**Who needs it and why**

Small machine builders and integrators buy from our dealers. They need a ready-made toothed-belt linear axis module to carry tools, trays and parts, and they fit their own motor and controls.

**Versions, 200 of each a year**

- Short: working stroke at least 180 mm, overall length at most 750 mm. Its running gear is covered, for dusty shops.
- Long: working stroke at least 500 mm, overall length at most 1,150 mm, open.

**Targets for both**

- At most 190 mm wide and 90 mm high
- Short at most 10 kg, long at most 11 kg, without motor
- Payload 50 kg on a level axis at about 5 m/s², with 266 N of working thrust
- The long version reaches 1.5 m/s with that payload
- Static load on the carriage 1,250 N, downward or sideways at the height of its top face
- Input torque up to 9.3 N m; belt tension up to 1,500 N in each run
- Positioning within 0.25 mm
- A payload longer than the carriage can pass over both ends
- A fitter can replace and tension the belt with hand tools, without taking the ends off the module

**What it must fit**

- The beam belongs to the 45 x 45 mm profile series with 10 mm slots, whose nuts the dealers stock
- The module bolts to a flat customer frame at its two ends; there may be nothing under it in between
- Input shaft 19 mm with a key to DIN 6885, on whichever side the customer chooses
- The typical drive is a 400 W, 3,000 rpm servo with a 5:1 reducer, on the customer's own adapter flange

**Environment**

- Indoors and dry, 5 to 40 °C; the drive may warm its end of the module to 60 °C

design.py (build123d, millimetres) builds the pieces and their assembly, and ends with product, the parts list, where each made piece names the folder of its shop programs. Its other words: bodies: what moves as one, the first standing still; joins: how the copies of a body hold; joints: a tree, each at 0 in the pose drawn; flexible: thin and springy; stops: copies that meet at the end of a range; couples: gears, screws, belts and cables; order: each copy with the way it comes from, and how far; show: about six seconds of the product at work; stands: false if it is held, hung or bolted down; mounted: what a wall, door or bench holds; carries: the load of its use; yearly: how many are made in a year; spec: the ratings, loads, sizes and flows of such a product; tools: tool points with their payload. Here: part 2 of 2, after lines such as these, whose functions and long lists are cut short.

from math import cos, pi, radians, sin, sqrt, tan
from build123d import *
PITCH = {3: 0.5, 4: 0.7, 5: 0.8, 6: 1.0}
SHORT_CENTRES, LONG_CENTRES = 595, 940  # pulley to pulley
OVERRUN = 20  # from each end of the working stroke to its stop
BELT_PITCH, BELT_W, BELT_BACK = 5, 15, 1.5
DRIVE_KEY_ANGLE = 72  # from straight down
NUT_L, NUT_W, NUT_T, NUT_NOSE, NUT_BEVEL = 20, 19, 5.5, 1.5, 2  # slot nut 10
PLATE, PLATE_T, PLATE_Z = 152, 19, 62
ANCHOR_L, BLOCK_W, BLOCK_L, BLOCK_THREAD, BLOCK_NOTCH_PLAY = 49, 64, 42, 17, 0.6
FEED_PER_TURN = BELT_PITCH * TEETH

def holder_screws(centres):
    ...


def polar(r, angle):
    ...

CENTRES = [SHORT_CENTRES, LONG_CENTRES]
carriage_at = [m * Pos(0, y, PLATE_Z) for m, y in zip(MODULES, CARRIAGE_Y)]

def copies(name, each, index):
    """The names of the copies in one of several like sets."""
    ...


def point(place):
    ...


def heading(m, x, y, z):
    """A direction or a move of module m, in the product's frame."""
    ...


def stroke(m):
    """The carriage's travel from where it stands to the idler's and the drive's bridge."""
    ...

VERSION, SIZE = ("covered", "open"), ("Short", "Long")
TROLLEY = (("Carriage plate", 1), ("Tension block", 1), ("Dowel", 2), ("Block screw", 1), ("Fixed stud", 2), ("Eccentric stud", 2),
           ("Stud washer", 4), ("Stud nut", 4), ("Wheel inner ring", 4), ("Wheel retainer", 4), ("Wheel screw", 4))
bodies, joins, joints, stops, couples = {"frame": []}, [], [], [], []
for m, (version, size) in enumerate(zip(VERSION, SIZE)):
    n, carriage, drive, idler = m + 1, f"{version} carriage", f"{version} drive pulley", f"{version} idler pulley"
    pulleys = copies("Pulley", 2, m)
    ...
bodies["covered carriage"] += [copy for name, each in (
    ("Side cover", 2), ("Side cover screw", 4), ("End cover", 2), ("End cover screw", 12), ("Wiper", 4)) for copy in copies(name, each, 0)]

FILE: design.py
def assembly_steps(m):
    n, version, size = m + 1, VERSION[m], SIZE[m]
    length = CENTRES[m]

    def put(names, way=None, travel=30):
        names = [names] if isinstance(names, str) else names
        return {"put": names, "from": heading(m, *way), "travel": travel} if way else {"put": names}

    def group(name, inner, way, travel):
        return [{"group": name, "steps": inner}, put(f"@{name}", way, travel)]

    up, down, right, left = (0, 0, 1), (0, 0, -1), (1, 0, 0), (-1, 0, 0)
    drive_end, idler_end = (0, 1, 0), (0, -1, 0)

    # Guide: the holder screws take thread locker; each rod is laid in from the side, and the jaws are rolled shut on it
    each, before = len(holder_screws(length)), 2 * m * len(holder_screws(SHORT_CENTRES))
    steps = [put(f"{size} beam-1", up if m else None, 100)]
    for k, side in enumerate((right, left)):
        numbers = [before + k * each + i + 1 for i in range(each)]
        steps += [put([f"Holder slot nut-{i}" for i in numbers], drive_end, length), put(f"{size} rod holder-{k + 1}", side),
                  put([f"Holder screw-{i}" for i in numbers], side), put(f"{size} rod-{k + 1}", side)]

    # Carriage: wheel screws and stud nuts take thread locker, and the nuts 30 N m.
    # On the rods, a spanner under the plate sets each eccentric and holds it while a socket locks its nut from above.
    inner = [put(f"Carriage plate-{n}"), *group(f"dowelled block {n}", [put(f"Tension block-{n}"), put(copies("Dowel", 2, m), up)], down, 30),
             put(f"Block screw-{n}", up)]
    for k, stud_copy in enumerate(copies("Fixed stud", 2, m) + copies("Eccentric stud", 2, m), 4 * m + 1):
        inner += group(f"wheel set {k}", [put(stud_copy), put([f"Wheel inner ring-{k}", f"Wheel-{k}"], down),
                                          put(f"Wheel retainer-{k}", down), put(f"Wheel screw-{k}", down)], down, 40)
    inner += [put(copies("Stud washer", 4, m), up), put(copies("Stud nut", 4, m), up)]
    steps += group(f"{version} trolley", inner, idler_end, length)
    if version == "covered":
        for k, (out, inward) in enumerate(((idler_end, drive_end), (drive_end, idler_end))):
            steps += group(f"wiper cover {k + 1}", [put(f"End cover-{k + 1}"), put(copies("Wiper", 2, k), inward)], out, length)

    # Pulley boxes: pulley and flanges are shrunk on at 170 C; the box screws take thread locker
    for k, (box, out) in enumerate(((f"Drive box-{n}", drive_end), (f"Idler box-{n}", idler_end)), 2 * m):
        cartridge = [put(f"Hub-{k + 1}"), put(f"Pulley-{k + 1}", right, 50)]
        for i, side in enumerate((right, left), 2 * k + 1):
            cartridge += [put(f"Pulley flange-{i}", side), put([f"Bearing inner ring-{i}", f"Bearing outer ring-{i}"], side)]
        head = [put(box), *group(f"cartridge {k + 1}", cartridge, right, 80), put(f"Bearing cap-{k + 1}", right),
                put(copies("Bearing cap screw", 4, k), right)]
        nuts, screws = copies("Box slot nut", 4, k), copies("Box screw", 4, k)
        steps += [put(nuts[:2], out, 60), put(nuts[2:], out, 60), *group(f"head {k + 1}", head, out, 70),
                  put(screws[k % 2::2], right), put(screws[1 - k % 2::2], left)]
    key_way = (0, *polar(1, DRIVE_KEY_ANGLE - 90))
    steps += group(f"keyed shaft {n}", [put(f"Drive shaft-{n}"), put([f"Hub key-{n}", f"Input key-{n}"], key_way)], left, 80)
    steps.append(put(f"Circlip-{n}", right))

    # Belt: it goes in at one hatch, along the bottom slot and out at the other; each end is laid on its pulley there,
    # and turning the hub brings it out at the top. With the trolley run aside, the clamp goes under the belt and the anchor over it;
    # then the trolley is run back over the anchor. Clamp, tension and lock screws take thread locker.
    steps.append({"put": [f"{size} belt-1"], "in_place": "threaded"})
    riding = [copy for name, each in (*TROLLEY, ("Wheel", 4)) for copy in copies(name, each, m)]
    wiper_covers = [[f"End cover-{k + 1}", *copies("Wiper", 2, k)] if version == "covered" else [] for k in (0, 1)]
    for end, way in enumerate((-1, 1)):
        k = 2 * m + end
        run = heading(m, 0, -way * (ANCHOR_L // BELT_PITCH + 2) * BELT_PITCH, 0)
        clamping = [{"put": [f"Belt clamp-{k + 1}"], "path": [[0, 0, -3], heading(m, 60, 0, 0)]}, put(f"Belt anchor-{k + 1}", up),
                    put(copies("Clamp screw", 4, k), up)]
        steps += [{**step, "aside": dict.fromkeys(riding + wiper_covers[1 - end], run)} for step in clamping]
        steps.append(put(copies("Tension screw", 2, k), (0, way, 0), 66))
        if version == "covered":  # the end cover hides the tension screws: it is slid along the beam meanwhile
            steps[-1]["aside"] = dict.fromkeys(wiper_covers[end], [0, way * 80, 0])
        riding += [copy for step in steps[-4:] for copy in step["put"]]
    steps += [put(copies("Lock screw", 4, m), up), put(copies("Bridge", 2, m), up, 40), put(copies("Bridge screw", 4, m), up)]

    # Cover
    if version == "covered":
        for k, side in enumerate((right, left)):
            steps += [{"put": [f"Side cover-{k + 1}"], "path": [[0, 0, -6], [70 * side[0], 0, 0]]},
                      put(copies("Side cover screw", 2, k), side)]
        steps += [put(copies("End cover screw", 6, k), out, 20) for k, out in enumerate((idler_end, drive_end))]
    return steps


def made(material, finish, *names, **words):
    return {name: {"folder": name.lower().replace(" ", "_"), "material": material, "finish": finish, **words} for name in names}


def turns(m, end):
    """The drive pulley's angle at one end of the working stroke."""
    return (stroke(m)[end] + (OVERRUN, -OVERRUN)[end]) * 360 / FEED_PER_TURN


BLACK, CLEAR = "#17181a anodised", "aluminium"
BEARING = "ball bearing 61907-2RS 35x55x10"
ROLLER = "track roller 12x35x15.9, two-row sealed ball bearing with a 120 degree groove for a 12 mm shaft"
BELT = {"material": "TPU", "finish": "#5a5d60 rubber"}

product = {
    "name": "Toothed-belt linear modules 45 x 45, covered and open",
    "yearly": 200,
    "pieces": {
        **made("aluminium 6063-T6", CLEAR, "Short beam", "Long beam"),
        **made("aluminium 6061-T6", CLEAR, "Short rod holder", "Long rod holder", set=True),
        **made("hardened shaft steel", "chrome", "Short rod", "Long rod"),
        **made("aluminium 6061-T6", BLACK, "Drive box", "Idler box", "Bridge", "Bearing cap", "Carriage plate", "End cover"),
        **made("aluminium 6063-T6", BLACK, "Side cover"),
        **made("aluminium 6061-T6", CLEAR, "Pulley", "Pulley flange", "Belt anchor"),
        **made("steel C45", "zinc steel", "Hub", "Drive shaft", "Belt clamp", "Tension block"),
        **made("alloy steel 42CrMo4", "zinc steel", "Fixed stud", "Eccentric stud"),
        **made("free-cutting steel 11SMnPb30", "zinc steel", "Wheel retainer"),
        **made("felt", "felt", "Wiper"),
        "Short belt": {"bought": "toothed belt HTD 5M, 15 wide, polyurethane with steel cords, open, 1320 long", "grams": 98, **BELT},
        "Long belt": {"bought": "toothed belt HTD 5M, 15 wide, polyurethane with steel cords, open, 2010 long", "grams": 149, **BELT},
        "Bearing inner ring": {"bought": BEARING, "material": "bearing steel 100Cr6", "finish": "steel", "grams": 26},
        "Bearing outer ring": {"bought": BEARING, "material": "bearing steel 100Cr6", "finish": "steel", "grams": 50},
        "Wheel": {"bought": ROLLER, "material": "bearing steel 100Cr6", "finish": "steel", "grams": 52},
        "Wheel inner ring": {"bought": ROLLER, "material": "bearing steel 100Cr6", "finish": "steel", "grams": 16},
        "Hub key": {"bought": "parallel key DIN 6885 A 6x6x40", "material": "steel C45", "finish": "steel"},
        "Input key": {"bought": "parallel key DIN 6885 A 6x6x20", "material": "steel C45", "finish": "steel"},
        "Circlip": {"bought": "circlip DIN 471 19x1.2", "material": "spring steel", "finish": "blackened steel", "flexible": True},
        **{name: {"bought": f"slot nut M{d} for slot 10", "material": "mild steel S235", "finish": "zinc steel",
                  "threads": [{"male": False, "d": d, "pitch": PITCH[d], "from": [0, 0, NUT_NOSE], "to": [0, 0, -NUT_T]}]}
           for name, d in (("Holder slot nut", 4), ("Box slot nut", 6))},
        "Holder screw": {"bought": "ISO10642 M4x12"},
        "Box screw": {"bought": "ISO4762 M6x16", "finish": "blackened steel"},
        "Bridge screw": {"bought": "ISO4762 M4x12", "finish": "blackened steel"},
        "Bearing cap screw": {"bought": "ISO10642 M3x10", "finish": "blackened steel"},
        "Stud washer": {"bought": "ISO7089 M10"},
        "Stud nut": {"bought": "ISO4035 M10x1"},  # with the fine pitch it is sold as ISO 8675
        "Wheel screw": {"bought": "ISO10642 M6x16", "finish": "zinc steel"},
        "Dowel": {"bought": "ISO2338 8x20"},
        "Block screw": {"bought": "ISO4762 M5x10", "finish": "zinc steel"},
        "Clamp screw": {"bought": "ISO10642 M4x12"},
        "Tension screw": {"bought": "ISO4762 M4x60", "finish": "zinc steel"},
        "Lock screw": {"bought": "ISO4026 M5x6", "finish": "blackened steel"},
        "Side cover screw": {"bought": "ISO4762 M4x12", "finish": "zinc steel"},
        "End cover screw": {"bought": "ISO10642 M3x12", "finish": "blackened steel"},
    },
    "bodies": bodies,
    "joins": joins,
    "joints": joints,
    "stops": stops,
    "couples": couples,
    # The modules are sold bare and have no supply rail: motor, reducer, brake, encoder, switches and their leads are the buyer's.
    "order": assembly_steps(0) + assembly_steps(1),
    "tools": [{"on": f"Carriage plate-{m + 1}", "at": point(at * Pos(0, 0, PLATE_T)), "payload_kg": 50} for m, at in enumerate(carriage_at)],
    "carries": [{"on": [copy], "newtons": 1250} for copy in copies("Carriage plate", 2, 0)],
    "show": [{"move": {f"{version} drive pulley": turns(m, end) for m, version in enumerate(VERSION)}, "seconds": 2.2} for end in (1, 0)]
    + [{"move": {f"{version} drive pulley": 0 for version in VERSION}, "seconds": 1.6}],
    "stands": False,
    # The boxes' feet are bolted to the buyer's frame. The beam's bottom slot carries the belt and takes no nuts;
    # between the boxes its flat underside may lie on the buyer's 8 mm packing.
    "mounted": copies("Drive box", 2, 0) + copies("Idler box", 2, 0),
    "spec": {
        "grams": 18000,
        "loads": [load for m in (0, 1) for load in (
            {"on": f"Carriage plate-{m + 1}", "newtons": 1250, "way": heading(m, 1, 0, 0)},
            {"on": f"Pulley-{2 * m + 1}", "newtons": 2 * 1500, "way": heading(m, 0, -1, 0)})],  # both runs at the highest belt tension
        # The belt's working thrust, and the torque at its peak thrust, which the buyer's drive must not exceed.
        "work": [{"drive": f"{version} drive pulley", "by": "motor", "out": f"{version} carriage", "travel": stroke(m)[1] - stroke(m)[0],
                  "newtons": 266, "rated": 9300} for m, version in enumerate(VERSION)],
    },
}
